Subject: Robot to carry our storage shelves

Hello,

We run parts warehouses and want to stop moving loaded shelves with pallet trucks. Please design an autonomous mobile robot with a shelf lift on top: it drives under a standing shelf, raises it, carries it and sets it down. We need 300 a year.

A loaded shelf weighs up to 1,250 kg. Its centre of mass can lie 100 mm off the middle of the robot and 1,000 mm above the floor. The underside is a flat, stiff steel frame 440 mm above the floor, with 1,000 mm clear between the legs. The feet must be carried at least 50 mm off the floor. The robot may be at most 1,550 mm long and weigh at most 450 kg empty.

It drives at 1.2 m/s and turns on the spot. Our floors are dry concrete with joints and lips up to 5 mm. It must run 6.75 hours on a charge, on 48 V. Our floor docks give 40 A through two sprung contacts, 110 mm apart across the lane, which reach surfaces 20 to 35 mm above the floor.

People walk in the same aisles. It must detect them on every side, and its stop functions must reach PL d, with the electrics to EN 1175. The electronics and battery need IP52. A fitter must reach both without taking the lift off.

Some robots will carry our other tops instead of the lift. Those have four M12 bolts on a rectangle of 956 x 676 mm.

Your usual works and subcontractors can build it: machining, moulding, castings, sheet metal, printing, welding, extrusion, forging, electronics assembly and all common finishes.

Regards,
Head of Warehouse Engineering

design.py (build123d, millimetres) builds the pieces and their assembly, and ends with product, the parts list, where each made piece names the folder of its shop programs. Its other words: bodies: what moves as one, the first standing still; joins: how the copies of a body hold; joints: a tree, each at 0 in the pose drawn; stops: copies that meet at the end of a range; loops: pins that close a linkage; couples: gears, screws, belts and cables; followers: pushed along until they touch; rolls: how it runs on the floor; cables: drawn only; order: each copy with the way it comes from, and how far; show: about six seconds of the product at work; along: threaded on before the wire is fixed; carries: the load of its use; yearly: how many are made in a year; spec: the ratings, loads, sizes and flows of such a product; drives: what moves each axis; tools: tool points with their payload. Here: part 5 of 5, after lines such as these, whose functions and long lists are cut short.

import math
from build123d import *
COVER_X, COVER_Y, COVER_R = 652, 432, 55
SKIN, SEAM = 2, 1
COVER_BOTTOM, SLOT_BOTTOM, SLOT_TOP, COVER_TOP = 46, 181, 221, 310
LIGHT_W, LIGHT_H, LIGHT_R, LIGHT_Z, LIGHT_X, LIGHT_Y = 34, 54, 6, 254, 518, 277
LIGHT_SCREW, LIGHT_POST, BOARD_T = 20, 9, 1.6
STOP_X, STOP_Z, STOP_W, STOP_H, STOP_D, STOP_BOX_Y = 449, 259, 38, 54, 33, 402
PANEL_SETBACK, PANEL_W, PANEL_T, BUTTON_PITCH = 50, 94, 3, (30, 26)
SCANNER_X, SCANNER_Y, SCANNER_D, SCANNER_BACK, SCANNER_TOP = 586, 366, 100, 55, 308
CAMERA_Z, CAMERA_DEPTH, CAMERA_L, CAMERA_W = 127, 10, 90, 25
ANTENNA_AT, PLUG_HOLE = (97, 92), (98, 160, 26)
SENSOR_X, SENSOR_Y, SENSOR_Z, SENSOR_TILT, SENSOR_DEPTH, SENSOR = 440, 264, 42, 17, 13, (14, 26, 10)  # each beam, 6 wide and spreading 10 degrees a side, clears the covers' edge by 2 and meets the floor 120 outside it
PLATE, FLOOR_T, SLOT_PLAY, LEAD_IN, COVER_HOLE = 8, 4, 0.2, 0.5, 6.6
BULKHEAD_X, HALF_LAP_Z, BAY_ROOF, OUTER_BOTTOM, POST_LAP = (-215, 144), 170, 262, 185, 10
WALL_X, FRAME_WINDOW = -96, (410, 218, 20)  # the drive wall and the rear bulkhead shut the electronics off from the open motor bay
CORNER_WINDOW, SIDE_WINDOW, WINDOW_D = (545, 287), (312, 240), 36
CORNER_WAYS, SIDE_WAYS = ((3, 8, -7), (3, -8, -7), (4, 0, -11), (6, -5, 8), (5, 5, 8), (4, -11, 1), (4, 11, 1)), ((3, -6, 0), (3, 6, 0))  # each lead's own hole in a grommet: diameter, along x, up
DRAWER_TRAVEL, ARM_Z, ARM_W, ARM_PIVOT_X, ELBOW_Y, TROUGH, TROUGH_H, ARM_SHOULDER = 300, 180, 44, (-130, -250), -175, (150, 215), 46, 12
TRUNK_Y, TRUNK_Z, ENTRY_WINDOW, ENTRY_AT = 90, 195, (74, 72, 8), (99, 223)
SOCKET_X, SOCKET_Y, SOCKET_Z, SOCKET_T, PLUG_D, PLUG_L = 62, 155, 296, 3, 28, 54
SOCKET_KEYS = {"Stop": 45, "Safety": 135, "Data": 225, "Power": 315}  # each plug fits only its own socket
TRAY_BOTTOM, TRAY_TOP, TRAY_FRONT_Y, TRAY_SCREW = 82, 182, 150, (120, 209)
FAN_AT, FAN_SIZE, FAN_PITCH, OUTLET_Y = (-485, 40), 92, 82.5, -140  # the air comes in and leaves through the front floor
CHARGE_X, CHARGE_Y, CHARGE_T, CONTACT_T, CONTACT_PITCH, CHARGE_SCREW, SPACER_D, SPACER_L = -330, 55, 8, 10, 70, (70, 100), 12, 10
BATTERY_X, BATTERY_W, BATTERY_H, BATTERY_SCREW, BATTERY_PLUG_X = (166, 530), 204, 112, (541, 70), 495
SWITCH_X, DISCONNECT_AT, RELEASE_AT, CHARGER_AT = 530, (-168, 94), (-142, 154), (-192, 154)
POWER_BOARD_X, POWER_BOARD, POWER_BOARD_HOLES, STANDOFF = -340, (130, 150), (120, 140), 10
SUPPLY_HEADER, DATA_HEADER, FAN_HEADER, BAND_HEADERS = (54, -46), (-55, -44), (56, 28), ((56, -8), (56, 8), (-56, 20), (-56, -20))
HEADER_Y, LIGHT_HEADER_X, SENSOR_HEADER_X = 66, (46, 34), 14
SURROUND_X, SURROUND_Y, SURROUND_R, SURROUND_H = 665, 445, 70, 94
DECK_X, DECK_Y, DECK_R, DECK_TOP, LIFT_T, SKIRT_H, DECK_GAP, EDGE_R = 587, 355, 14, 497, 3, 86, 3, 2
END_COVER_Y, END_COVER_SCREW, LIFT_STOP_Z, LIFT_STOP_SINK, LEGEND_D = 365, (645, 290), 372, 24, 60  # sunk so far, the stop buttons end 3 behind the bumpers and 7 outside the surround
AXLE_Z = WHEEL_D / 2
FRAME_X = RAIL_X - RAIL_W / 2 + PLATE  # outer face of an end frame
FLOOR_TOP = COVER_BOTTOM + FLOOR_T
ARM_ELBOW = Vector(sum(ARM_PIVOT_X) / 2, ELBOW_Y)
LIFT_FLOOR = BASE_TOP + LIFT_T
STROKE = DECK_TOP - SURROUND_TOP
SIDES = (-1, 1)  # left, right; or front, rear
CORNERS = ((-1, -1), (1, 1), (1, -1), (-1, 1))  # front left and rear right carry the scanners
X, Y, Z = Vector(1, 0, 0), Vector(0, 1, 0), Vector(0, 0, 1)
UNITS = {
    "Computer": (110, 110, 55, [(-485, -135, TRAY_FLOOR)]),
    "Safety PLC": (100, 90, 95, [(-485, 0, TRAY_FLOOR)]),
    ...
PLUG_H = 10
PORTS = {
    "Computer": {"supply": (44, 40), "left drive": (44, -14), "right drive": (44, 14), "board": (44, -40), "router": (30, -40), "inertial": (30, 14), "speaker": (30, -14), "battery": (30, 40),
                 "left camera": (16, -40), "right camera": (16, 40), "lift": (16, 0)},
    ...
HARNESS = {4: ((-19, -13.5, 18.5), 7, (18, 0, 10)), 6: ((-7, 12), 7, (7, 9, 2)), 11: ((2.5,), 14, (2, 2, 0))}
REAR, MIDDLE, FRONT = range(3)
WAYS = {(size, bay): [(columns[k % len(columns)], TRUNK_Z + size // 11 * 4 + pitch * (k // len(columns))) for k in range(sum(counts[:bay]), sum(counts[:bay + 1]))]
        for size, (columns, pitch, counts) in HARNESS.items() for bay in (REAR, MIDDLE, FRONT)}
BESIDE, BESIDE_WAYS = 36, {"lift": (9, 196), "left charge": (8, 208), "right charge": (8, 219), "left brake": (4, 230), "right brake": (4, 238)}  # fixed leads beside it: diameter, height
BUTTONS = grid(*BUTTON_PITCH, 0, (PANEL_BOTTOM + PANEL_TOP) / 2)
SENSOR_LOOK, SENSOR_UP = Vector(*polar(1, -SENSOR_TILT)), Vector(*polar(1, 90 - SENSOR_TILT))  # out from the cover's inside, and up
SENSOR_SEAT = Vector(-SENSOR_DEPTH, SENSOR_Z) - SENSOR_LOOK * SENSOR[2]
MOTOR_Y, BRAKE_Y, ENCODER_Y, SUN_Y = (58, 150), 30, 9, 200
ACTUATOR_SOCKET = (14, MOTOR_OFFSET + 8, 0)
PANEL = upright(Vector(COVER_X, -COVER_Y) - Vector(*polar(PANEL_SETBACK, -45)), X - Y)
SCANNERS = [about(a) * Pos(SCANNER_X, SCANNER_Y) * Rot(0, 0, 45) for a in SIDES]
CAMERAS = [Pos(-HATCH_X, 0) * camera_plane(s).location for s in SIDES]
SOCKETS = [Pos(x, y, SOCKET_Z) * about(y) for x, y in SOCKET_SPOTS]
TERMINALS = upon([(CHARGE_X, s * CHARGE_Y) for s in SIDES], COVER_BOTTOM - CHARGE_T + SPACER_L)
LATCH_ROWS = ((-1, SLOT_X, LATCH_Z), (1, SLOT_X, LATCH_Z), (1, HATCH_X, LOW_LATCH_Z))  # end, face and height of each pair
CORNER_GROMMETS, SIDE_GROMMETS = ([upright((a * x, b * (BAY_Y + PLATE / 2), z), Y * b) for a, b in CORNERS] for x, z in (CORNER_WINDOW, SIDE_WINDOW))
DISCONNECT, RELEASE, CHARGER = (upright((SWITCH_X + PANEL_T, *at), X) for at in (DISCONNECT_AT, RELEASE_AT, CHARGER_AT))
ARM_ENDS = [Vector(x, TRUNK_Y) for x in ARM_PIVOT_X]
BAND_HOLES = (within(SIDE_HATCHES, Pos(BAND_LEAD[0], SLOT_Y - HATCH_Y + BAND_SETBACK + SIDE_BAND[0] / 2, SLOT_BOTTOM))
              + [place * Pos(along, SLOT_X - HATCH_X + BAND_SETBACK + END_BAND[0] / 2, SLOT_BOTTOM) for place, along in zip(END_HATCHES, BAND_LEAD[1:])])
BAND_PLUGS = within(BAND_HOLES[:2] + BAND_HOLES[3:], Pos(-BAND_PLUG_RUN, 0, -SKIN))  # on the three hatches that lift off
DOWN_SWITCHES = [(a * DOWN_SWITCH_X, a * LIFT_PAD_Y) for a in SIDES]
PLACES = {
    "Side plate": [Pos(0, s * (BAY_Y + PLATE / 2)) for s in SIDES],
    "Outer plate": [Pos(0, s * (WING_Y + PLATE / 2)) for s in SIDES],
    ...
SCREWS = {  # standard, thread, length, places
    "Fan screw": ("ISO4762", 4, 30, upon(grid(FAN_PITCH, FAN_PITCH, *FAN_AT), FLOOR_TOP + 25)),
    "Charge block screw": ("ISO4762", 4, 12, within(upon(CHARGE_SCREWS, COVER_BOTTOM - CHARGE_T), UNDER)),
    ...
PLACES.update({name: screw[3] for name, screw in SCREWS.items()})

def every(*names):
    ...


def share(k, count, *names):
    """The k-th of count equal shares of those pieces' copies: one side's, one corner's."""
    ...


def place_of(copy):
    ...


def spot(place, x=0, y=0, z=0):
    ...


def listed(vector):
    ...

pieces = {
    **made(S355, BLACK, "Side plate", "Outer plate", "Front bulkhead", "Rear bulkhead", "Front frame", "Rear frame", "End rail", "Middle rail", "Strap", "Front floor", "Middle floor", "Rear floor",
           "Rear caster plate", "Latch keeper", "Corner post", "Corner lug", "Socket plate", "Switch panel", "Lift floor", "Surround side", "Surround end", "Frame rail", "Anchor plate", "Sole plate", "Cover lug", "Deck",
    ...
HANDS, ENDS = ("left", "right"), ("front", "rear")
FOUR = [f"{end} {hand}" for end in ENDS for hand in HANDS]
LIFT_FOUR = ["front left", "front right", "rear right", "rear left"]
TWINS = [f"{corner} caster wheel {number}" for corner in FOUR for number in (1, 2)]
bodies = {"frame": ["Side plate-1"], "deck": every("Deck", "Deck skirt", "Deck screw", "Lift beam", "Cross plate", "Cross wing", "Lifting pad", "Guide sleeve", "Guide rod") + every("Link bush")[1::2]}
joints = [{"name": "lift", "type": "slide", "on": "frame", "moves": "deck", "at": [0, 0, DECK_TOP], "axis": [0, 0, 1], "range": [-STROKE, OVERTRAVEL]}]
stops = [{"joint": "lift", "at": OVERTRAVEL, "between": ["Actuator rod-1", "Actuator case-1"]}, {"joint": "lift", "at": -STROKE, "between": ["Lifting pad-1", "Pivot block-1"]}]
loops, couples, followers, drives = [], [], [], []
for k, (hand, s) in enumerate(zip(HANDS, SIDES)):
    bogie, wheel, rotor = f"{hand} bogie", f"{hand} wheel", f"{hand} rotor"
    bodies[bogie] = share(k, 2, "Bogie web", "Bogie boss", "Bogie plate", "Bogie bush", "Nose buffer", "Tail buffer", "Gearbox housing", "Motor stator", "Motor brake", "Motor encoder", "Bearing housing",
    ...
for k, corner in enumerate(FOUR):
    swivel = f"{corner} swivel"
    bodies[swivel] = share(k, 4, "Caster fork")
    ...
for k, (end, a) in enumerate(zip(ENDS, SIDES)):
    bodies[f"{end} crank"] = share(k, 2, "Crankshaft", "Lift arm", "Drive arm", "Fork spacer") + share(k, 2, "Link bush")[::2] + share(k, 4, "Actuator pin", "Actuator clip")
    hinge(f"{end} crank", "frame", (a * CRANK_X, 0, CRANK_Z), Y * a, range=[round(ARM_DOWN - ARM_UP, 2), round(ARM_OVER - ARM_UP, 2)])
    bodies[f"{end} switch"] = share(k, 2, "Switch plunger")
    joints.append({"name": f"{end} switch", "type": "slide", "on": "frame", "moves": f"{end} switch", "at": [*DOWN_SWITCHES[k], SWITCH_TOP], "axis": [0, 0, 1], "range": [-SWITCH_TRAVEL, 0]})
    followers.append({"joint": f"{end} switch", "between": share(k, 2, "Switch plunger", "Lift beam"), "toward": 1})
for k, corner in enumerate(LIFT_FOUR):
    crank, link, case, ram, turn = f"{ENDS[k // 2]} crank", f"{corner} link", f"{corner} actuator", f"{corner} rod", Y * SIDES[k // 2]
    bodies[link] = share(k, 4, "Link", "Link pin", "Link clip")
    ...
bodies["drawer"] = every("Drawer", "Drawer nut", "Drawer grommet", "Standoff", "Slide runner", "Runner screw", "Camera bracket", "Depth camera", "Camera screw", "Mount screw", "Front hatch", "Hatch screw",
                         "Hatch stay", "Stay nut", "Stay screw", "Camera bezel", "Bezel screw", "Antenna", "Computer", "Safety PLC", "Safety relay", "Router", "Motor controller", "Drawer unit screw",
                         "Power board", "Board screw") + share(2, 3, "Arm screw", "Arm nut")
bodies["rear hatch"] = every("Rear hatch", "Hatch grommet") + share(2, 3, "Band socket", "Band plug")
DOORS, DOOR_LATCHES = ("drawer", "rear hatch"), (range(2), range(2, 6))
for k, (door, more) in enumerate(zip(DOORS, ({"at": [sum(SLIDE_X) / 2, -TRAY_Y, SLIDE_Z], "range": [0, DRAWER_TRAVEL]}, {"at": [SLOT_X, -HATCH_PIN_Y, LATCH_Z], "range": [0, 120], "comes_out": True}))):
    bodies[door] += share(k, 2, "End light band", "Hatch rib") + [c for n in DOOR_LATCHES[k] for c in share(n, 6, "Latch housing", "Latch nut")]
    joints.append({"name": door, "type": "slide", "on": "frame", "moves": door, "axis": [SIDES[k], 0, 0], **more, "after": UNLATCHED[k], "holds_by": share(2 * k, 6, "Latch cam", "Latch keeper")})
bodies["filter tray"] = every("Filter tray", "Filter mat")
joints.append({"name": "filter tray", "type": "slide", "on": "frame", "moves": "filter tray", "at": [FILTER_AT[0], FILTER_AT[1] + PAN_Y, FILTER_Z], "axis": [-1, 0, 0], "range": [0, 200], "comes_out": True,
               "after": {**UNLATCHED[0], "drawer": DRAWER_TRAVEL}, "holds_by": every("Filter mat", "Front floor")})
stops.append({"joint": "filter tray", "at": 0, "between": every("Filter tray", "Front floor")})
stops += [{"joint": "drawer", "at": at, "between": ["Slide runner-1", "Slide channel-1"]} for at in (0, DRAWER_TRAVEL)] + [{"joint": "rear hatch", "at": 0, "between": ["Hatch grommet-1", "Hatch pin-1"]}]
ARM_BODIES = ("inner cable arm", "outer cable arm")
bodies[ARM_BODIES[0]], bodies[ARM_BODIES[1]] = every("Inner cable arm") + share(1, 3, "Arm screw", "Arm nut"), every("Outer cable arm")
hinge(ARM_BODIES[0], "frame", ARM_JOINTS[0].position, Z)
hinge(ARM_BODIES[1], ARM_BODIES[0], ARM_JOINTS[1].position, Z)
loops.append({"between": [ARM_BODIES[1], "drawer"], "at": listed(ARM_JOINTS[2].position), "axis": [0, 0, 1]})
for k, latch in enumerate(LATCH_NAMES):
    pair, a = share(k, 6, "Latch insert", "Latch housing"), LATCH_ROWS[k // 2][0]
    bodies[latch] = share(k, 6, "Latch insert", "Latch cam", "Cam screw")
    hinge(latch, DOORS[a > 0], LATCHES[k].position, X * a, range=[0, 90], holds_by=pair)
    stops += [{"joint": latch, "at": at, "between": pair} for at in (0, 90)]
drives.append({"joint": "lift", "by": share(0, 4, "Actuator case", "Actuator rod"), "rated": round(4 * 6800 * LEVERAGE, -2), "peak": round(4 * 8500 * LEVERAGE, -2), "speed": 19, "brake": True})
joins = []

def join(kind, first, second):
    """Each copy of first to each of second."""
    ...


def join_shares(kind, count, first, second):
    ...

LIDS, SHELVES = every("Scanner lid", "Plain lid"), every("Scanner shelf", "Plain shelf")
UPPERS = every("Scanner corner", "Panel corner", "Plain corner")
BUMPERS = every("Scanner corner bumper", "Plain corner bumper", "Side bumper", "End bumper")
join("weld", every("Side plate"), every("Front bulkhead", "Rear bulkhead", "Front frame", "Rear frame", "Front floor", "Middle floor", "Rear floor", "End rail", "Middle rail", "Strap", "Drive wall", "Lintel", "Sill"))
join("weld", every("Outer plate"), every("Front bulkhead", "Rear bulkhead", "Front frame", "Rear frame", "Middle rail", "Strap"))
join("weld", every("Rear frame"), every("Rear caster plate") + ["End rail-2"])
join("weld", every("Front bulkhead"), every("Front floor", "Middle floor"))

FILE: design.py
join("weld", every("Rear bulkhead"), every("Rear floor", "Middle rail") + every("Buffer seat")[1::2])
join("weld", every("Drive wall"), every("Middle floor", "Arm lug"))
join("weld", every("Front floor"), every("Air baffle", "Filter runner") + ["Sill-1"])
join("weld", every("Front hatch"), share(0, 2, "Hatch rib") + every("Hatch stay"))
join("weld", every("Rear hatch"), share(1, 2, "Hatch rib"))
join("rests", every("Filter mat"), every("Filter tray"))
join("press", every("Stay nut"), every("Drawer"))
join("weld", every("Front frame"), ["End rail-1"] + every("Buffer seat")[::2])
join("weld", every("Rear floor"), every("Battery tray", "Switch panel") + ["Sill-2"])
join("weld", every("Control panel"), ["Plain shelf-1"])
join("weld", every("Lift floor"), every("Frame rail", "Anchor plate", "Guide housing", "Sole plate"))
join("weld", ["Surround wall-1"], ["Surround wall-2"])
join("weld", every("Deck"), every("Deck skirt"))
join("weld", every("Lift beam", "Guide sleeve"), every("Cross plate"))
join("glue", every("Top cover"), every("Top pad") + BUMPERS)
join("glue", ["End light band-1"], every("Front hatch"))
join("glue", every("Rear hatch"), ["End light band-2", "Band socket-3"])
join("glue", every("Hatch gasket"), every("Side plate"))
join("glue", every("Camera bezel"), every("Antenna"))
join("press", every("Standoff", "Drawer nut") + ["Arm nut-3"], every("Drawer"))
join("press", ["Arm nut-1"], every("Arm lug"))
join("press", ["Arm nut-2"], every("Inner cable arm"))
join("press", every("Battery nut"), every("Rear floor"))
for first, second in (("Side plate", "Rear caster plate"), ("Side plate", "Socket plate"), ("Side plate", "Buffer seat"), ("Outer plate", "Corner post"),
                      ("Outer plate", "Corner lug"), ("Bogie web", "Bogie boss"), ("Bogie web", "Bogie plate"), ("Surround wall", "Surround side"),
                      ("Surround wall", "Cover lug"), ("Crankshaft", "Lift arm"), ("Crankshaft", "Drive arm"), ("Lift beam", "Lifting pad"),
                      ("Lift beam", "Cross wing"), ("Surround wall", "Stop pocket")):
    join_shares("weld", 2, first, second)
for first, second in (("Bogie boss", "Bogie bush"), ("Wheel hub", "Wheel bearing inner"), ("Wheel hub", "Hub cap"), ("Gearbox output", "Shaft key"), ("Scanner bracket", "Bracket nut"),
                      ("Guide housing", "Guide bush"), ("Guide sleeve", "Guide rod")):
    join_shares("press", 2, first, second)
for k in range(2):
    join("glue", share(k, 2, "Hatch gasket"), share(k, 2, "Lintel", "Sill"))
    join("glue", share(k, 2, "Side hatch"), share(k, 2, "Side light band") + share(k, 3, "Band socket"))
join_shares("press", 4, "Pivot block", "Crank bush")
join_shares("press", 4, "Pivot block", "Block dowel")
join_shares("weld", 4, "Drive arm", "Fork spacer")
for k, eye in enumerate(every("Actuator rod", "Actuator case")):
    join("press", [eye], share(k, 8, "Eye spring"))
for k in range(6):
    join("weld", [f"Side plate-{k % 2 + 1}"], share(k, 6, "Latch keeper"))
join_shares("weld", 4, "Lower corner", "Sensor bracket")
join_shares("glue", 8, "Sensor bracket", "Proximity sensor")
for k in range(4):
    join("press", [f"Side plate-{1 if CORNERS[k][1] < 0 else 2}"], share(k, 4, "Corner grommet", "Side grommet"))
    join("press", share(k, 4, "Lower corner"), share(k, 4, "Lower corner nut"))
    join("press", [UPPERS[k]], share(k, 4, "Upper corner nut"))
    join("weld", share(k, 4, "Lower corner"), [LIDS[k]])
    join("weld", [UPPERS[k]], [SHELVES[k]])
    join("glue", [UPPERS[k]], share(k, 4, "Light lens"))
    join("press", share(k, 4, "Lift arm"), [f"Link bush-{2 * k + 1}"])
    join("press", [f"Lift beam-{1 if 'left' in LIFT_FOUR[k] else 2}"], [f"Link bush-{2 * k + 2}"])

# ---- Order of assembly


def put(what, way=None, travel=150):
    return [{"put": what, **({"from": listed(Vector(way).normalized()), "travel": travel} if way else {})}]


def lead_in(what, *moves):
    """Several straight moves, told from its place outward."""
    return [{"put": what, "path": [listed(Vector(move)) for move in moves]}]


def singly(what, way, travel=150):
    return [step for copy in what for step in put([copy], way, travel)]


def along(what, travel=None, local=Z):
    """Puts each copy in along its own axis; those that point the same way go in one step."""
    ways = {}
    for copy in what:
        ways.setdefault(tuple(listed(spot(place_of(copy), *local) - spot(place_of(copy)))), []).append(copy)
    return [step for way, group in ways.items() for step in put(group, way, travel or SCREWS[group[0].rpartition("-")[0]][2] + 5)]


def group(name, steps, way=None, travel=150):
    return [{"group": name, "steps": steps}] + put(["@" + name], way, travel)


def from_both_sides(name, travel=150):
    return [step for k, s in enumerate(SIDES) for step in put(share(k, 2, name), Y * s, travel)]


def corner_steps(k):
    a, b = CORNERS[k]
    lower = put(share(k, 4, "Lower corner")) + along(share(k, 4, "Lower corner nut"), 5) + along(share(k, 4, "Sensor bracket"), 30, -X) + put([LIDS[k]], Z, 30)
    for sensor in share(k, 4, "Proximity sensor"):
        lower += lead_in([sensor], *[spot(place_of(sensor), *move) - spot(place_of(sensor)) for move in (Z * 2, Y * -40)])
    upper = put([UPPERS[k]]) + along(share(k, 4, "Upper corner nut"), 5) + put([SHELVES[k]], -Z, 30)
    if k == 2:
        upper += put(every("Control panel"), Z, 100) + along(every("Key switch", "Push button"), 45) + along(every("Button nut"), 40)
    upper += along(share(k, 4, "Light lens"), 15, -Z) + along(share(k, 4, "Light board"), 15, -Z) + along(share(k, 4, "Light screw"))
    upper += put(share(k, 4, "Stop button housing", "Stop button"), Y * -b, 90) + along(share(k, 4, "Stop housing screw"))
    steps = group(f"upper corner {k + 1}", upper, X * a, 300) + along(share(k, 4, "Shelf screw", "Upper corner screw"))
    if k < 2:
        scanner = (put(share(k, 2, "Safety scanner", "Scanner window")) + along(share(k, 2, "Scanner cradle"), 20, -X) + along(share(k, 2, "Scanner screw"))
                   + group(f"bracket {k + 1}", put(share(k, 2, "Scanner bracket")) + along(share(k, 2, "Bracket nut"), 8) + along(share(k, 2, "Levelling screw")), (-a, -b, -1), 60)
                   + along(share(k, 2, "Cradle screw")))
        steps += group(f"scanner {k + 1}", scanner, Z, 150) + along(share(k, 2, "Bracket screw"))
    return (steps + put(share(k, 4, "Corner grommet", "Side grommet"), Y * -b, 20)
            + group(f"lower corner {k + 1}", lower, X * a, 300) + along(share(k, 4, "Lid screw", "Lower corner screw")))


def latch_steps(end):
    return [step for k in DOOR_LATCHES[end] for step in put(share(k, 6, "Latch housing", "Latch insert"), X * SIDES[end], 70) + along(share(k, 6, "Latch nut"), 20)]


def cam_steps(row):
    inward = X * -LATCH_ROWS[row][0]
    way = (inward * 16, Z * 150) if row < 2 else (inward * 16, Z * 35, inward * 43.5, Z * 220)
    return [step for name in ("Latch cam", "Cam screw") for step in lead_in(share(row, 3, name), *way)]


def actuator_steps(k):
    bushes = [step for eye in (k, k + 4) for step in put(share(eye, 8, "Eye spring", "Eye sleeve"), Y, 30)]
    return group(f"{LIFT_FOUR[k]} actuator", put(share(k, 4, "Actuator case", "Actuator rod")) + bushes, Z)


def caster_steps(k):
    return put(share(k, 4, "Caster plate", "Caster fork", "Caster wheel", "Caster tyre"), -Z, 170) + along(share(k, 4, "Caster screw"))


def bogie_steps(k):
    def one(*names):
        return share(k, 2, *names)

    out = Y * SIDES[k]
    hub = (put(one("Bearing housing")) + put(one("Wheel bearing inner", "Wheel bearing outer"), out, 40) + put(one("Bearing ring"), out, 20) + along(one("Ring screw"))
           + put(one("Wheel hub"), out, 50) + put(one("Hub circlip"), -out, 30))
    drive = put(one("Gearbox housing", "Gearbox output", "Motor stator", "Motor rotor", "Motor brake", "Motor encoder")) + along(one("Shaft key"), 15, X)
    steps = (put(one("Bogie web")) + put(one("Bogie boss"), out, 100) + put(one("Bogie plate"), Z, 30) + along(one("Bogie bush"), 35, -Z) + put(one("Nose buffer", "Tail buffer"), Z, 20)
             + group(f"{HANDS[k]} drive", drive, -out, 100) + group(f"{HANDS[k]} hub", hub, out, 80) + along(one("Gearbox screw")) + along(one("Hub set screw"), 60)
             + put(one("Wheel rim", "Drive tyre"), out, 90) + along(one("Wheel bolt")) + put(one("Hub cap"), out, 20) + caster_steps(k))
    return (group(f"{HANDS[k]} bogie", steps, -Z, 220) + put(one("Pivot pin"), out, 160) + lead_in(one("Keeper plate"), Z * 10, out * 30) + along(one("Keeper screw")))


def crank_steps(k):
    def one(*names):
        return share(k, 2, *names)

    steps = put(one("Crankshaft"))
    for end, s in zip((2 * k, 2 * k + 1), SIDES):
        out = Y * (s if k == 0 else -s)
        inner, outer = share(end, 4, "Drive arm")
        steps += singly([inner, *share(end, 4, "Fork spacer"), outer, *share(end, 4, "Lift arm")], out, 170)
    for end, s in zip((2 * k, 2 * k + 1), SIDES):
        out = Y * (s if k == 0 else -s)
        steps += put([f"Link bush-{2 * end + 1}"], out, 20) + group(f"pivot block {end + 1}", put(share(end, 4, "Pivot block")) + put(share(end, 4, "Crank bush"), -out, 30), out, 30)
    return group(f"{ENDS[k]} crank", steps, (-SIDES[k], 0, 3), 120) + along(one("Block dowel"), 35) + along(one("Block screw"))


def link_steps(k):
    out, inward = Y * (-1 if "left" in LIFT_FOUR[k] else 1), X * -60 * SIDES[k // 2]
    inner, outer = share(k, 4, "Link")
    return lead_in([inner], out * -10, inward, Z * 150) + lead_in([outer], out * 10, inward, Z * 150) + lead_in(share(k, 4, "Link pin"), out * 40, inward, Z * 150)


def hatch_steps(k):
    steps = put(share(k, 2, "Side hatch")) + put(share(k, 2, "Side light band"), Y * SIDES[k], 60) + put(share(k, 3, "Band socket", "Band plug"), -Z, 20)
    return group(f"{HANDS[k]} hatch", steps, Y * SIDES[k], 100) + along(share(k, 2, "Latch screw"), 20)


chassis = (put(every("Side plate")) + put(every("Front bulkhead", "Rear bulkhead"), Z, 290) + put(every("Front floor", "Middle floor", "Rear floor"), -Z, 20)
           + put(every("Drive wall", "Battery tray", "Switch panel", "Sill", "Air baffle"), Z, 290) + put(every("Filter runner"), -Z, 20) + put(every("Arm lug"), Z, 150) + put(every("Front frame", "Rear frame"), Z, 170)
           + from_both_sides("Rear caster plate", 170) + from_both_sides("Buffer seat", 130) + put(every("Latch keeper")[:2], -X, 70) + put(every("Latch keeper")[2:], X, 70)
           + put(every("Socket plate", "Lintel"), Z, 70) + from_both_sides("Outer plate", 30) + put(every("Corner post"), -Z, 200) + from_both_sides("Corner lug", 30)
           + put(every("End rail", "Middle rail", "Strap"), Z, 40))
cable_arms = put(every("Inner cable arm")) + along(["Arm nut-2"], 8) + put(every("Outer cable arm"), Z, 60) + along(["Arm screw-2"], 15)
drawer = (put(every("Drawer")) + put(every("Standoff"), -Z, 15) + along(every("Drawer nut", "Stay nut"), 5) + lead_in(["Arm nut-3"], Z * -8, X * -40, Z * 40) + along(every("Drawer grommet"), 10)
          + [step for k, s in enumerate(SIDES) for step in put(share(k, 2, "Slide channel", "Slide runner"), Y * s, 20)] + along(every("Runner screw"))
          + group("cameras", put(every("Camera bracket")) + along(every("Depth camera"), 60) + along(every("Camera screw")), -X, 30) + along(every("Mount screw"), 60)
          + group("front hatch", put(every("Front hatch")) + put(share(0, 2, "Hatch rib") + every("Hatch stay"), X, 80), -X, 160) + along(every("Hatch screw"), 70) + along(every("Stay screw"))
          + group("bezel", put(every("Camera bezel")) + put(every("Antenna"), X, 50), -X, 70)
          + along(every("Bezel screw")) + put(["End light band-1"], -X + Z * 0.2, 60)
          + put(every("Computer", "Safety PLC", "Safety relay", "Router", "Motor controller", "Power board"), Z, 150) + along(every("Drawer unit screw")) + along(every("Board screw")) + latch_steps(0))
lift_frame = put(every("Lift floor")) + put(every("Sole plate"), -Z, 10) + put(every("Anchor plate", "Frame rail", "Guide housing"), Z, 100) + put(every("Guide bush"), Z, 40) + put(every("Plug grommet"), Z, 20)
carriage = (put(every("Lift beam")) + put(every("Cross plate", "Cross wing"), Z, 60) + put(every("Lifting pad", "Guide sleeve"), Z, 110) + put(every("Guide rod"), -Z, 60) + along(every("Link bush")[1::2], 20))
surround = (put(["Surround wall-1"]) + put(["Surround wall-2"], Z, 100) + put(every("Stop pocket") + every("Cover lug")[2:7] + every("Cover lug")[9:], Z, 100) + put(every("Surround side") + every("Cover lug")[:2] + every("Cover lug")[7:9], Z, 20)
            + [step for k, a in enumerate(SIDES) for step in put(share(k, 2, "Lift stop legend"), X * a, 40) + put(share(k, 2, "Lift stop body", "Lift stop button"), X * a, 90) + put([f"Panel nut-{8 + k}"], X * -a, 60)])
lift = (lift_frame + put(every("Lift controller"), Z) + [step for k in range(2) for step in put(share(k, 2, "Down switch", "Switch plunger"), Z)] + along(every("Lift unit screw")) + crank_steps(0) + crank_steps(1)
        + [step for k in range(4) for step in actuator_steps(k)] + along(every("Actuator pin"), 55) + along(every("Actuator clip"), 25, -X)
        + group("carriage", carriage, Z) + [step for k in range(4) for step in link_steps(k)] + along(every("Link clip"), 25, -X)
        + group("surround", surround, Z, 200) + along(every("Foot screw")) + put(every("Surround end"), Z, 100) + along(every("End cover screw"), 100))
order = (group("chassis", chassis) + along(every("Battery nut") + ["Arm nut-1"], 8) + along(every("Hatch pin"), 70) + put(every("Front cable entry"), -X, 20) + put(every("Rear cable entry"), X, 20)
         + lead_in(every("Fan"), Z * 5, X * -200) + along(every("Fan screw")) + group("filter", put(every("Filter tray")) + put(every("Filter mat"), Z, 20), -X, 200)
         + group("charging contacts", put(every("Charge block")) + put(every("Charge contact"), -Z, 20) + put(every("Contact spacer"), Z, 15) + put(every("Contact washer"), Z, 10)
                 + along(every("Contact screw", "Terminal screw")), -Z, 30) + along(every("Charge block screw"))
         + lead_in(every("Battery switch"), X * -35, Z * 70, Y * -DISCONNECT_AT[0], X * 200) + put(every("Brake release switch", "Charge socket"), X, 60)
         + put(["Panel nut-1"], X, 60) + lead_in(["Panel nut-2", "Panel nut-3"], X * -40, Y * -DISCONNECT_AT[0], X * 200)
         + put(every("Converter", "Inertial sensor", "Contactor", "Speaker"), Z, 290) + lead_in(every("Fuse box"), Z * 60, X * 200) + along(every("Floor unit screw"), 290)
         + put(every(*[f"{name} socket" for name in SOCKET_KEYS]), Z, 60) + along(every("Panel nut")[3:7], 30)
         + caster_steps(2) + caster_steps(3) + [step for k in range(4) for step in corner_steps(k)]
         + lead_in(every("Battery"), Z * 4, X * 470) + along(every("Battery screw"))
         + [{"group": "cable arms", "steps": cable_arms}] + lead_in(["@cable arms"], Z, X * -550) + along(["Arm screw-1"], 150) + along(every("Hatch gasket"), 70, X)
         + group("drawer", drawer, -X, 440) + [step for k, s in enumerate(SIDES) for step in lead_in(share(k, 2, "Slide screw"), Y * -30 * s, Z * 250)] + along(["Arm screw-3"], 150)
         + group("rear hatch", put(every("Rear hatch")) + put(share(1, 2, "Hatch rib"), -X, 80) + along(every("Hatch grommet"), 70) + latch_steps(1) + put(["End light band-2"], X, 60)
                 + put(share(2, 3, "Band socket", "Band plug"), -Z, 20), X, 120)
         + cam_steps(0) + cam_steps(2) + cam_steps(1)
         + bogie_steps(0) + bogie_steps(1) + group("top cover", put(every("Top cover")) + put(every("Top pad"), Z, 10) + put(BUMPERS, -Z, 40), Z, 50) + along(every("Cover screw"))
         + hatch_steps(0) + hatch_steps(1) + group("lift", lift, Z, 50) + put(every("Lift washer"), Z, 180) + along(every("Lift bolt"), 200)
         + put(every(*[f"{name} plug" for name in SOCKET_KEYS]), Z, 220) + group("deck", put(every("Deck")) + singly(every("Deck skirt"), -Z, 20), Z, 100) + along(every("Deck screw")))


# ---- Electrics. The 100 A and the charging leads are single cores, plus and minus
# 48 V, 100 A, 16 mm2: battery (own fuse and protection) > battery switch > fuse box > contactor 1 > contactor 2 > fuse box; its return bar > battery minus. Both poles are isolated from the chassis (EN 1175).
# From the fuse box: 40 A, 4 mm2 to each motor controller (30 A, and 75 A for 2 s, in the motor's 4 mm2); 25 A, 2.5 mm2 to the lift's power socket; ahead of the contactors 10 A, 1 mm2 to the converter.
# 48 V, 40 A, 10 mm2: charging contacts > the battery's charge input, which keeps them dead until a charger answers; the socket for the cable charger goes there too.
# The panel's power button goes to the battery's on/off input: the battery tells the computer by CAN, waits for it to shut down and then opens its output. Charge, current and temperature go the same way.
# 24 V, 10 A: converter > safety PLC, which feeds and reads the scanners, six stop buttons, the panel's key switch, stop and resume buttons (a lead each), the contactors' coils and the safety relay; converter > computer, router, power board and the motor controllers' logic.
# 24 V, 2 A: converter > brake release switch (two contacts in series) > the second input of each brake, so that the robot can be pushed with the contactors open; its third contact makes the PLC keep them open.
# 12 V, 3 A: power board > signal lights, status bands, proximity sensors and fan.
# Each motor and its encoder have a lead of their own from their motor controller. 24 V, 1 A: each controller's brake output > safety relay (plus and return, each through two contacts in series) > that brake's coil.
# Any stop button or scanner makes the PLC drop both contactors, the controllers' safe torque off and both channels of the safety relay: both brakes close, whatever the controllers' outputs do.
# The PLC reads back the force-guided contacts of relay and contactors, and won't restart if one has stuck (category 3, PL d).
# Each encoder's second output goes to the PLC's speed monitor, which switches the scanners' fields with speed and direction, and trips on overspeed or on movement at standstill.
# The lift's two stop buttons lie in series, in both channels, on a lead of their own to the stop socket and so to the PLC.
# The lift controller drives the four actuators (4.5 A each, Hall feedback in the same lead), stops all four when one is 0.25 out of step or passes its rated current, and reads the down switches.
# Data: computer <> router <> safety PLC, both scanners and two antennas; computer <> battery, motor controllers, power board, lift, cameras, inertial sensor and speaker.
# All that goes to the drawer lies in one harness, strapped to the two cable arms. Straps, cable ties and the terminals' lugs are left out
cables = []
RED, ORANGE, YELLOW, GREY, BLUE, GREEN, DARK = "red rubber", "orange rubber", "yellow rubber", "grey rubber", "blue rubber", "green rubber", "black rubber"
FREE_WAYS = {key: iter(row) for key, row in WAYS.items()}
JOIN, ELBOW_BEND, FRONT_LANE, OVER_DRAWER = 35, 45, 176, 285  # the straight run into a cable entry, the harness' radius at the elbow, and the front bay's lane and its height


def level(point, z):
    return Vector(point.X, point.Y, z)


def route(d, body, corners, first=None):
    """Points and directions along straight runs with round corners."""
    points = [Vector(c) for c in corners]
    points = points[:1] + [q for p, q in zip(points, points[1:]) if (q - p).length > 0.5]
    runs = [q - p for p, q in zip(points, points[1:])]
    turns = [0] + [round(a.get_angle(b)) for a, b in zip(runs, runs[1:])] + [0]
    through = [(first or body, points[0], runs[0].normalized())]
    for k, (p, before, after) in enumerate(zip(points[1:], runs, runs[1:]), 1):
        a, b = before.normalized(), after.normalized()
        room = min(run.length / (2 if other else 1) - 0.5 for run, other in ((before, turns[k - 1]), (after, turns[k + 1])))
        reach = min(room, max(5 * d * math.tan(math.radians(turns[k]) / 2), 2 * d))
        through += [(body, p - a * reach, a), (body, p + b * reach, b)] if turns[k] else [(body, p, a)]
    return through + [(body, points[-1], runs[-1].normalized())]


def cable(d, finish, through):
    cables.append({"d": d, "finish": finish, "through": [[body, listed(p), listed(way)] for body, p, way in through]})


def lead(d, finish, *corners, on="frame", first=None):
    cable(d, finish, route(d, on, corners, first))


def on_arms(across, z):
    """A lead's way in the harness: along the inner arm, round the elbow and back along the outer arm."""
    inward, outward = (ARM_ELBOW - ARM_ENDS[0]).normalized(), (ARM_ENDS[1] - ARM_ELBOW).normalized()
    centre, (inner, outer) = ARM_ELBOW + Y * 60, ARM_BODIES
    stations = ([(inner, ARM_ELBOW - inward * run, inward) for run in TROUGH[::-1]] + [(inner, centre + X * ELBOW_BEND, -Y), (inner, centre - Y * ELBOW_BEND, -X), (outer, centre - X * ELBOW_BEND, Y)]
                + [(outer, ARM_ELBOW + outward * run, outward) for run in TROUGH])
    return [(body, level(p + way.cross(Z) * across, z), way) for body, p, way in stations]


def to_drawer(d, finish, bay, corners, end, first=None):
    """A lead from that bay, in the harness' next free way, to a plug in the drawer. A corner without a height lies at the way's."""
    across, z = next(FREE_WAYS[min(size for size in HARNESS if size >= d), bay])
    corners, y = [Vector(*c, z) if len(tuple(c)) == 2 else Vector(c) for c in corners], TRUNK_Y + across
    if bay == FRONT:
        lane, turn = FRONT_LANE + across, ARM_PIVOT_X[0] - 10 - across
        climb = (-300, -245) if corners[-1].Z > TRAY_TOP else (-200, -200)  # down from over the drawer, or up from under it
        through = route(d, "frame", corners + [(climb[0], lane, corners[-1].Z), (climb[1], lane, z), (turn, lane, z), (turn, TRUNK_Y, z)], first)
    else:
        wall = BULKHEAD_X[1] + PLATE if bay == REAR else WALL_X + PLATE
        through = route(d, "frame", corners + [(wall + JOIN, y, z), (wall, y, z)], first) + [("frame", Vector(WALL_X - 3, y, z), -X)]
    start, turn = Vector(ARM_PIVOT_X[1] - 35, y, z), Vector(ARM_PIVOT_X[1] - 75, y, z)
    way = [turn, level(end, max(z, end.Z + 5 * d))] if (level(end, z) - turn).length > 45 else [turn, end + Z * 25]
    cable(d, finish, through + on_arms(across, z) + route(d, "drawer", [start, *way, end]))


def rising(start):
    """Straight up or down from a plug, to the height of its way."""
    return [start, (start.X, start.Y)]


def beside(name, *xs):
    """Points on a fixed lead's way beside the harness."""
    return [Vector(x, TRUNK_Y + BESIDE, BESIDE_WAYS[name][1]) for x in xs]


def port(name, plug, number=0):
    """The top of a plug on a boxed unit."""
    return Vector(UNITS[name][3][number]) + (*PORTS[name][plug], UNITS[name][2] + PLUG_H)


def terminal(number, along, across=0):
    """A contactor's main stud, or beside them its coil's."""
    return Vector(UNITS["Contactor"][3][number]) + (along, across, UNITS["Contactor"][2] - (10 if across else 0))


def header(along, across):
    return Vector(POWER_BOARD_X + along, across, TRAY_BOTTOM + STANDOFF + BOARD_T + 6)


def arch(d, finish, start, end, z, *via, **more):
    """Up from start, across at height z by way of the plan points, and down to end."""
    lead(d, finish, start, level(start, z), *[(x, y, z) for x, y in via], level(end, z), end, **more)


BATTERY_PLUG = Vector(BATTERY_PLUG_X, 0, FLOOR_TOP + SKIN + BATTERY_H + 10)
SWITCH_BACK = spot(DISCONNECT, z=-PANEL_T - 48)

# Power
lead(9, RED, BATTERY_PLUG - Y * 62, (BATTERY_PLUG_X, -62, 225), (445, -180, 225), (445, -180, 106), SWITCH_BACK + (0, -12, 12))
lead(9, RED, SWITCH_BACK + (0, 12, 12), (447, -156, 106), (447, -156, 205), (530, -100, 205), level(port("Fuse box", "from switch"), 205), port("Fuse box", "from switch"))
arch(9, RED, port("Fuse box", "to contactors"), terminal(0, -15), 185, (420, 200), (270, 200))
arch(9, RED, terminal(0, 15), terminal(1, -15), 160)
arch(9, RED, terminal(1, 15), port("Fuse box", "from contactors"), 160)
arch(9, DARK, BATTERY_PLUG + Y * 62, port("Fuse box", "return"), 220)
arch(6, RED, port("Fuse box", "converter"), port("Converter", "supply"), 192, (440, 90))
lead(8, RED, spot(CHARGER, z=-26), spot(CHARGER, z=-62), (471, -192, 240), (BATTERY_PLUG_X, -82, 240), BATTERY_PLUG - Y * 82)
for k, (hand, s) in enumerate(zip(HANDS, SIDES)):
    to_drawer(11, RED, REAR, rising(port("Fuse box", f"{hand} drive")), port("Motor controller", "supply", k))
    foot, way, turn = beside(f"{hand} charge", -145 - 15 * k, 190, 260 + 30 * k)
    lead(8, (RED, DARK)[k], spot(TERMINALS[k], 3, 0, 7.6), (-260, s * CHARGE_Y, 66), level(foot, 66), foot, way, turn, (BATTERY_PLUG_X, s * 25, way.Z), BATTERY_PLUG + Y * s * 25)
start, end, way = port("Fuse box", "lift"), spot(SOCKETS[3], z=-26), beside("lift", 190, 125)
lead(9, RED, start, level(start, way[0].Z), *way, level(end, way[0].Z), end)
for d, name, end in ((5, "PLC", port("Safety PLC", "supply")), (5, "computer", port("Computer", "supply")), (5, "board", header(*SUPPLY_HEADER)), (4, "router", port("Router", "supply")),
                     (5, "drives", port("Motor controller", "logic"))):
    to_drawer(d, BLUE, REAR, rising(port("Converter", name)), end)
arch(5, BLUE, port("Motor controller", "logic on"), port("Motor controller", "logic", 1), 165, on="drawer")

# Drives, and the brakes' release
for k, (hand, s) in enumerate(zip(HANDS, SIDES)):
    bogie, brake, encoder = f"{hand} bogie", Vector(0, s * (BRAKE_Y + MOTOR_Y[0]) / 2, AXLE_Z + 60), Vector(0, s * (ENCODER_Y + BRAKE_Y) / 2, AXLE_Z + 45)
    to_drawer(11, ORANGE, MIDDLE, rising(Vector(0, s * (MOTOR_Y[1] - 30), AXLE_Z + 64)), port("Motor controller", "motor", k), bogie)
    to_drawer(5, GREY, MIDDLE, rising(brake - X * 3), port("Safety relay", f"{hand} brake"), bogie)
    arch(5, GREY, port("Motor controller", "brake", k), port("Safety relay", f"{hand} drive"), 230, on="drawer")
    to_drawer(6, GREEN, MIDDLE, rising(encoder - X * 3.5), port("Motor controller", "encoder", k), bogie)
    to_drawer(6, YELLOW, MIDDLE, rising(encoder + X * 3.5), port("Safety PLC", f"{hand} encoder"), bogie)
    way, end = beside(f"{hand} brake", 100, 190), spot(RELEASE, 4 * s, 4, -34)
    lead(4, BLUE, brake + X * 3, level(brake + X * 3, way[0].Z), *way, level(end - X * 30, way[0].Z), end - X * 30, end, first=bogie)
    arch(4, YELLOW, port("Safety PLC", f"{hand} drive"), port("Motor controller", "safety", k), 214, on="drawer")
    arch(4, GREY, port("Computer", f"{hand} drive"), port("Motor controller", "data", k), 184, (-400, -135 + s * 14), on="drawer")
start, end = port("Converter", "brakes"), spot(RELEASE, -4, -4, -34)
lead(4, BLUE, start, level(start, end.Z), end - X * 45, end)
start = spot(RELEASE, 4, -4, -34)
to_drawer(4, YELLOW, REAR, [start, *rising(start - X * 40)], port("Safety PLC", "brakes"))

# In the drawer and the rear bay
arch(4, BLUE, port("Computer", "router"), port("Router", "computer"), 222, on="drawer")
arch(4, BLUE, port("Router", "PLC"), port("Safety PLC", "router"), 210, on="drawer")
arch(4, YELLOW, port("Safety PLC", "relay"), port("Safety relay", "PLC"), 212, on="drawer")
arch(4, GREY, port("Computer", "board"), header(*DATA_HEADER), 170, on="drawer")
to_drawer(4, YELLOW, REAR, rising(terminal(0, 0, -22)), port("Safety PLC", "contactors"))
arch(4, YELLOW, terminal(0, 0, 22), terminal(1, 0, 22), 145)
to_drawer(4, GREY, REAR, rising(port("Inertial sensor", "data")), port("Computer", "inertial"))
to_drawer(4, GREY, REAR, rising(port("Speaker", "data")), port("Computer", "speaker"))
to_drawer(4, GREY, REAR, rising(BATTERY_PLUG), port("Computer", "battery"))
to_drawer(3, DARK, FRONT, [(FAN_AT[0] + FAN_SIZE / 2, FAN_AT[1], 66), (-410, FAN_AT[1], 66), (-380, 150, 66)], header(*FAN_HEADER))
for k, hand in enumerate(HANDS):
    back, behind, end = spot(CAMERAS[k], 38, 0, -CAMERA_W), spot(CAMERAS[k], 38, 0, -CAMERA_W - 45), port("Computer", f"{hand} camera")
    lead(3, DARK, back, behind, level(behind, 200), level(end, 200), end, on="drawer")
    s, (y, z), end = SIDES[k], ANTENNA_AT, port("Router", f"{hand} antenna")
    lead(2, GREY, spot(PLACES["Antenna"][k], 1.5), (-604, s * y, z), (-604, s * 115, z + 15), (-590, s * 115, PLUG_HOLE[1] - 5), (-578, s * PLUG_HOLE[0], PLUG_HOLE[1] - 5), (-550, s * PLUG_HOLE[0], PLUG_HOLE[1] - 5),
         (-550, s * PLUG_HOLE[0], 206), level(end, 206), end, on="drawer")


def into_bay(grommet, way):
    """Through a way of a side plate's grommet, and on: under the end frame, and in the front bay up over the drawer."""
    _, u, v = way
    passage = [spot(grommet, u, v, z) for z in (22, 6, -6, -22)]
    inside = passage[-1]
    a, y, low = math.copysign(1, inside.X), inside.Y + u * math.copysign(0.8, inside.Y), BAY_ROOF - 14 + v
    under = [(a * 500, y, low), (a * 440, y, low)] if abs(inside.X) > FRAME_X else []
    if a > 0:
        return passage + ([(500, y), (440, y)] if under else [(inside.X - 40, inside.Y * 0.8)])
    return passage + under + [(-390 if under else inside.X - 45, y, OVER_DRAWER + v)]

# Corners: lights, stop button, scanner or panel through the corner's grommet; the proximity sensors through the side's
for k, (a, b) in enumerate(CORNERS):
    bay = REAR if a > 0 else FRONT

    def corner(way, *inside):
        return [Vector(a * x, b * y, z) for x, y, z in inside] + into_bay(CORNER_GROMMETS[k], CORNER_WAYS[way])

    back = LIGHT_POST + BOARD_T + 6
    to_drawer(3, DARK, bay, corner(a * b > 0, (COVER_X - back, LIGHT_Y, LIGHT_Z), (618, LIGHT_Y, LIGHT_Z), (598, 262, 281)), header(a * LIGHT_HEADER_X[0], b * HEADER_Y))
    to_drawer(3, DARK, bay, corner(a * b < 0, (LIGHT_X, COVER_Y - back, LIGHT_Z), (LIGHT_X, 402, LIGHT_Z), (503, 385, 278), (503, 290, 278)), header(a * LIGHT_HEADER_X[1], b * HEADER_Y))
    to_drawer(4, YELLOW, bay, corner(2, (STOP_X + STOP_W / 2 + 2, STOP_BOX_Y, STOP_Z), (490, STOP_BOX_Y, STOP_Z), (490, 370, 272), (490, 290, 272)), port("Safety PLC", f"stop {k}"))
    if k < 2:
        for way, finish, z, unit in ((3, YELLOW, 293, "Safety PLC"), (4, GREEN, 275, "Router")):
            inside = [tuple(spot(SCANNERS[1], -SCANNER_BACK - run, -42, z)) for run in (0, 30)]
            to_drawer(CORNER_WAYS[way][0], finish, bay, corner(way, *inside), port(unit, f"scanner {k}"))
    if k == 2:
        key, stop, resume, power = ([(p.X, -p.Y, p.Z) for p in (spot(PANEL, *button, -depth) for depth in (34, 75))] for button in BUTTONS)
        for way, back, plug in ((5, key, "key"), (6, stop, "button"), (3, resume, "panel")):
            to_drawer(CORNER_WAYS[way][0], GREY, bay, corner(way, *back), port("Safety PLC", plug))
        lead(5, GREY, *corner(4, *power)[:6], (520, -150, 245), (BATTERY_PLUG_X, -44, 245), BATTERY_PLUG - Y * 44)
    x, y, side = COVER_X - 7, COVER_Y - 7, SENSOR[0] / 2  # the proximity sensors' leads follow the cover above the caster
    out, z, _ = SENSOR_SEAT + SENSOR_UP * 14 + SENSOR_LOOK * 5
    end_x, side_y = COVER_X - SKIN + out, COVER_Y - SKIN + out
    lead(3, DARK, *[(a * u, b * v, w) for u, v, w in [(end_x, SENSOR_Y + side, z), (end_x, SENSOR_Y + 20, z), (x, SENSOR_Y + 20, 145), (x, y - 32, 145), (x - 32, y, 145), (SENSOR_X + 20, y, 145),
                                                     (SENSOR_X + 20, side_y, z), (SENSOR_X + side, side_y, z)]])
    inside = [(SENSOR_X - side, side_y, z), (SENSOR_X - 20, side_y, z), (408, 390, 110), (405, 320, 110), (SIDE_WINDOW[0], 320, 110), (SIDE_WINDOW[0], 320, SIDE_WINDOW[1])]
    to_drawer(3, DARK, bay, [(a * u, b * v, w) for u, v, w in inside] + into_bay(SIDE_GROMMETS[k], SIDE_WAYS[1]), header(a * SENSOR_HEADER_X, b * HEADER_Y))

# Status bands: down through the hatch's ledge. A hatch that lifts off has a connector, and behind it a loop that lets a hand reach it
for hole, plug, body in zip(BAND_HOLES[:2] + BAND_HOLES[3:], BAND_PLUGS, ("frame", "frame", "rear hatch")):
    lead(3, DARK, spot(hole), spot(hole, z=-SKIN - 7), spot(plug, 0, 0, -7), on=body)
for k, (s, plug) in enumerate(zip(SIDES, BAND_PLUGS)):
    loop = [spot(plug, *p) for p in ((-56, 0, -7), (-80, 0, -7), (-80, 10, -50), (44, 10, -50), (44, -45, -50), (44, -45, SIDE_WINDOW[1] - SLOT_BOTTOM + SKIN))]
    to_drawer(3, DARK, (FRONT, REAR)[k], loop + into_bay(SIDE_GROMMETS[k], SIDE_WAYS[0]), header(*BAND_HEADERS[k]))
start, end = spot(BAND_HOLES[2]), header(*BAND_HEADERS[2])
lead(3, DARK, start, level(start, 158), (-410, start.Y, 158), level(end, 158), end, on="drawer")
loop = [spot(BAND_PLUGS[2], *p) for p in ((-56, 0, -7), (-90, 0, -7), (-90, 0, -100), (-130, 0, -100), (-130, -22, -30))]
to_drawer(3, DARK, REAR, loop + [(loop[-1].X, loop[-1].Y)], header(*BAND_HEADERS[3]), "rear hatch")

# To the lift, and inside it
for socket, finish, end in zip(SOCKETS, (YELLOW, YELLOW, GREY), (port("Safety PLC", "lift stop"), port("Safety PLC", "lift safety"), port("Computer", "lift"))):
    to_drawer(5, finish, MIDDLE, rising(spot(socket, z=-26)), end)
for socket, name, d, finish in zip(SOCKETS[1:], list(SOCKET_KEYS)[1:], (6, 6, 8), (YELLOW, GREY, RED)):
    arch(d, finish, spot(socket, z=10 + PLUG_L), port("Lift controller", name), 400)
for k, (corner, case) in enumerate(zip(LIFT_FOUR, PLACES["Actuator case"])):
    start, out, end = spot(case, *ACTUATOR_SOCKET), spot(case, *(Vector(ACTUATOR_SOCKET) - X * 55)), port("Lift controller", f"actuator {k}")
    lead(7, DARK, start, level(out, start.Z), level(out, 400), level(end, 400), end, first=f"{corner} actuator")
for end, a, (x, y) in zip(ENDS, SIDES, DOWN_SWITCHES):
    switch = port("Lift controller", f"{end} switch")
    lead(3, GREY, (x - a * 15, y, 340), (a * 150, y, 340), (a * 105, a * 145, 340), (a * 105, a * 145, 385), level(switch, 385), switch)


def to_lift_stop(a, y):
    """Along the floor from the middle, under the crank and through the skirt's notch."""
    x, z = SURROUND_X - LIFT_STOP_SINK - 20, LIFT_FLOOR + 3.2
    return [(a * 160, y, z), (a * x, y, z), (a * x, y, LIFT_STOP_Z - math.sqrt(100 - y * y))]


start, lane = spot(SOCKETS[0], z=10 + PLUG_L), 71  # between the controller and the anchor plates
lead(6, YELLOW, start, level(start, 390), (-115, -lane, 390), (-115, -lane, LIFT_FLOOR + 3.2), *to_lift_stop(-1, -3.5))
lead(6, YELLOW, *to_lift_stop(-1, 3.5)[::-1], *[(a * 115, lane, LIFT_FLOOR + 3.2) for a in SIDES], *to_lift_stop(1, 0))

product = {
    "name": "MiR1350 autonomous mobile robot with Shelf Lift",
    "yearly": 300,
    "pieces": pieces,
    "bodies": bodies,
    "joins": joins,
    "joints": joints,
    "stops": stops,
    "loops": loops,
    "couples": couples,
    "followers": followers,
    "drives": drives,
    "tools": [{"on": "Deck-1", "at": [0, 0, DECK_TOP], "payload_kg": 1250}],
    "rolls": {"along": [-1, 0, 0], "wheels": [[f"{hand} wheel", *share(k, 2, "Drive tyre")] for k, hand in enumerate(HANDS)] + [[twin, *share(k, 8, "Caster tyre")] for k, twin in enumerate(TWINS)]},
    "cables": cables,
    "order": order,
    "show": [{"move": {"lift": -STROKE}, "seconds": 1.2}, {"move": {"roll": 600}, "seconds": 1.4}, {"move": {"lift": 0}, "seconds": 1.4}, {"light": True, "seconds": 0.3},
             {"move": {"roll": 480, **{f"{corner} swivel": 180 for corner in FOUR}}, "seconds": 0.8}, {"move": {"roll": 0}, "seconds": 1.2}],
    # Load limits: the load's centre lies within 100 of the deck's middle and at most 1000 over the floor. The rear casters then stay down to 2.3 m/s2 (3.3 when centred); the brakes give 1.4
    "carries": [{"on": ["Deck-1"], "newtons": 12300}],
    # The size is over the bumpers; all stop buttons end behind them
    # IP52 is that of the two closed bays: foam gaskets at their hatches, a filter mat under the fan and its outlet, and sealed ways for all leads. The motor bay, the wheel wells, the corners and the lift are open, and hold sealed units
    # The beads of sealant under the top cover, the speaker and the charge block, and round the bezel, the cameras and the latches, and the clear polyurethane that the light boards are cast in, are left out
    "spec": {"size": [1350, 910, DECK_TOP], "grams": 362000, "volts": 48, "run_hours": 6.75, "ip": 52},
}
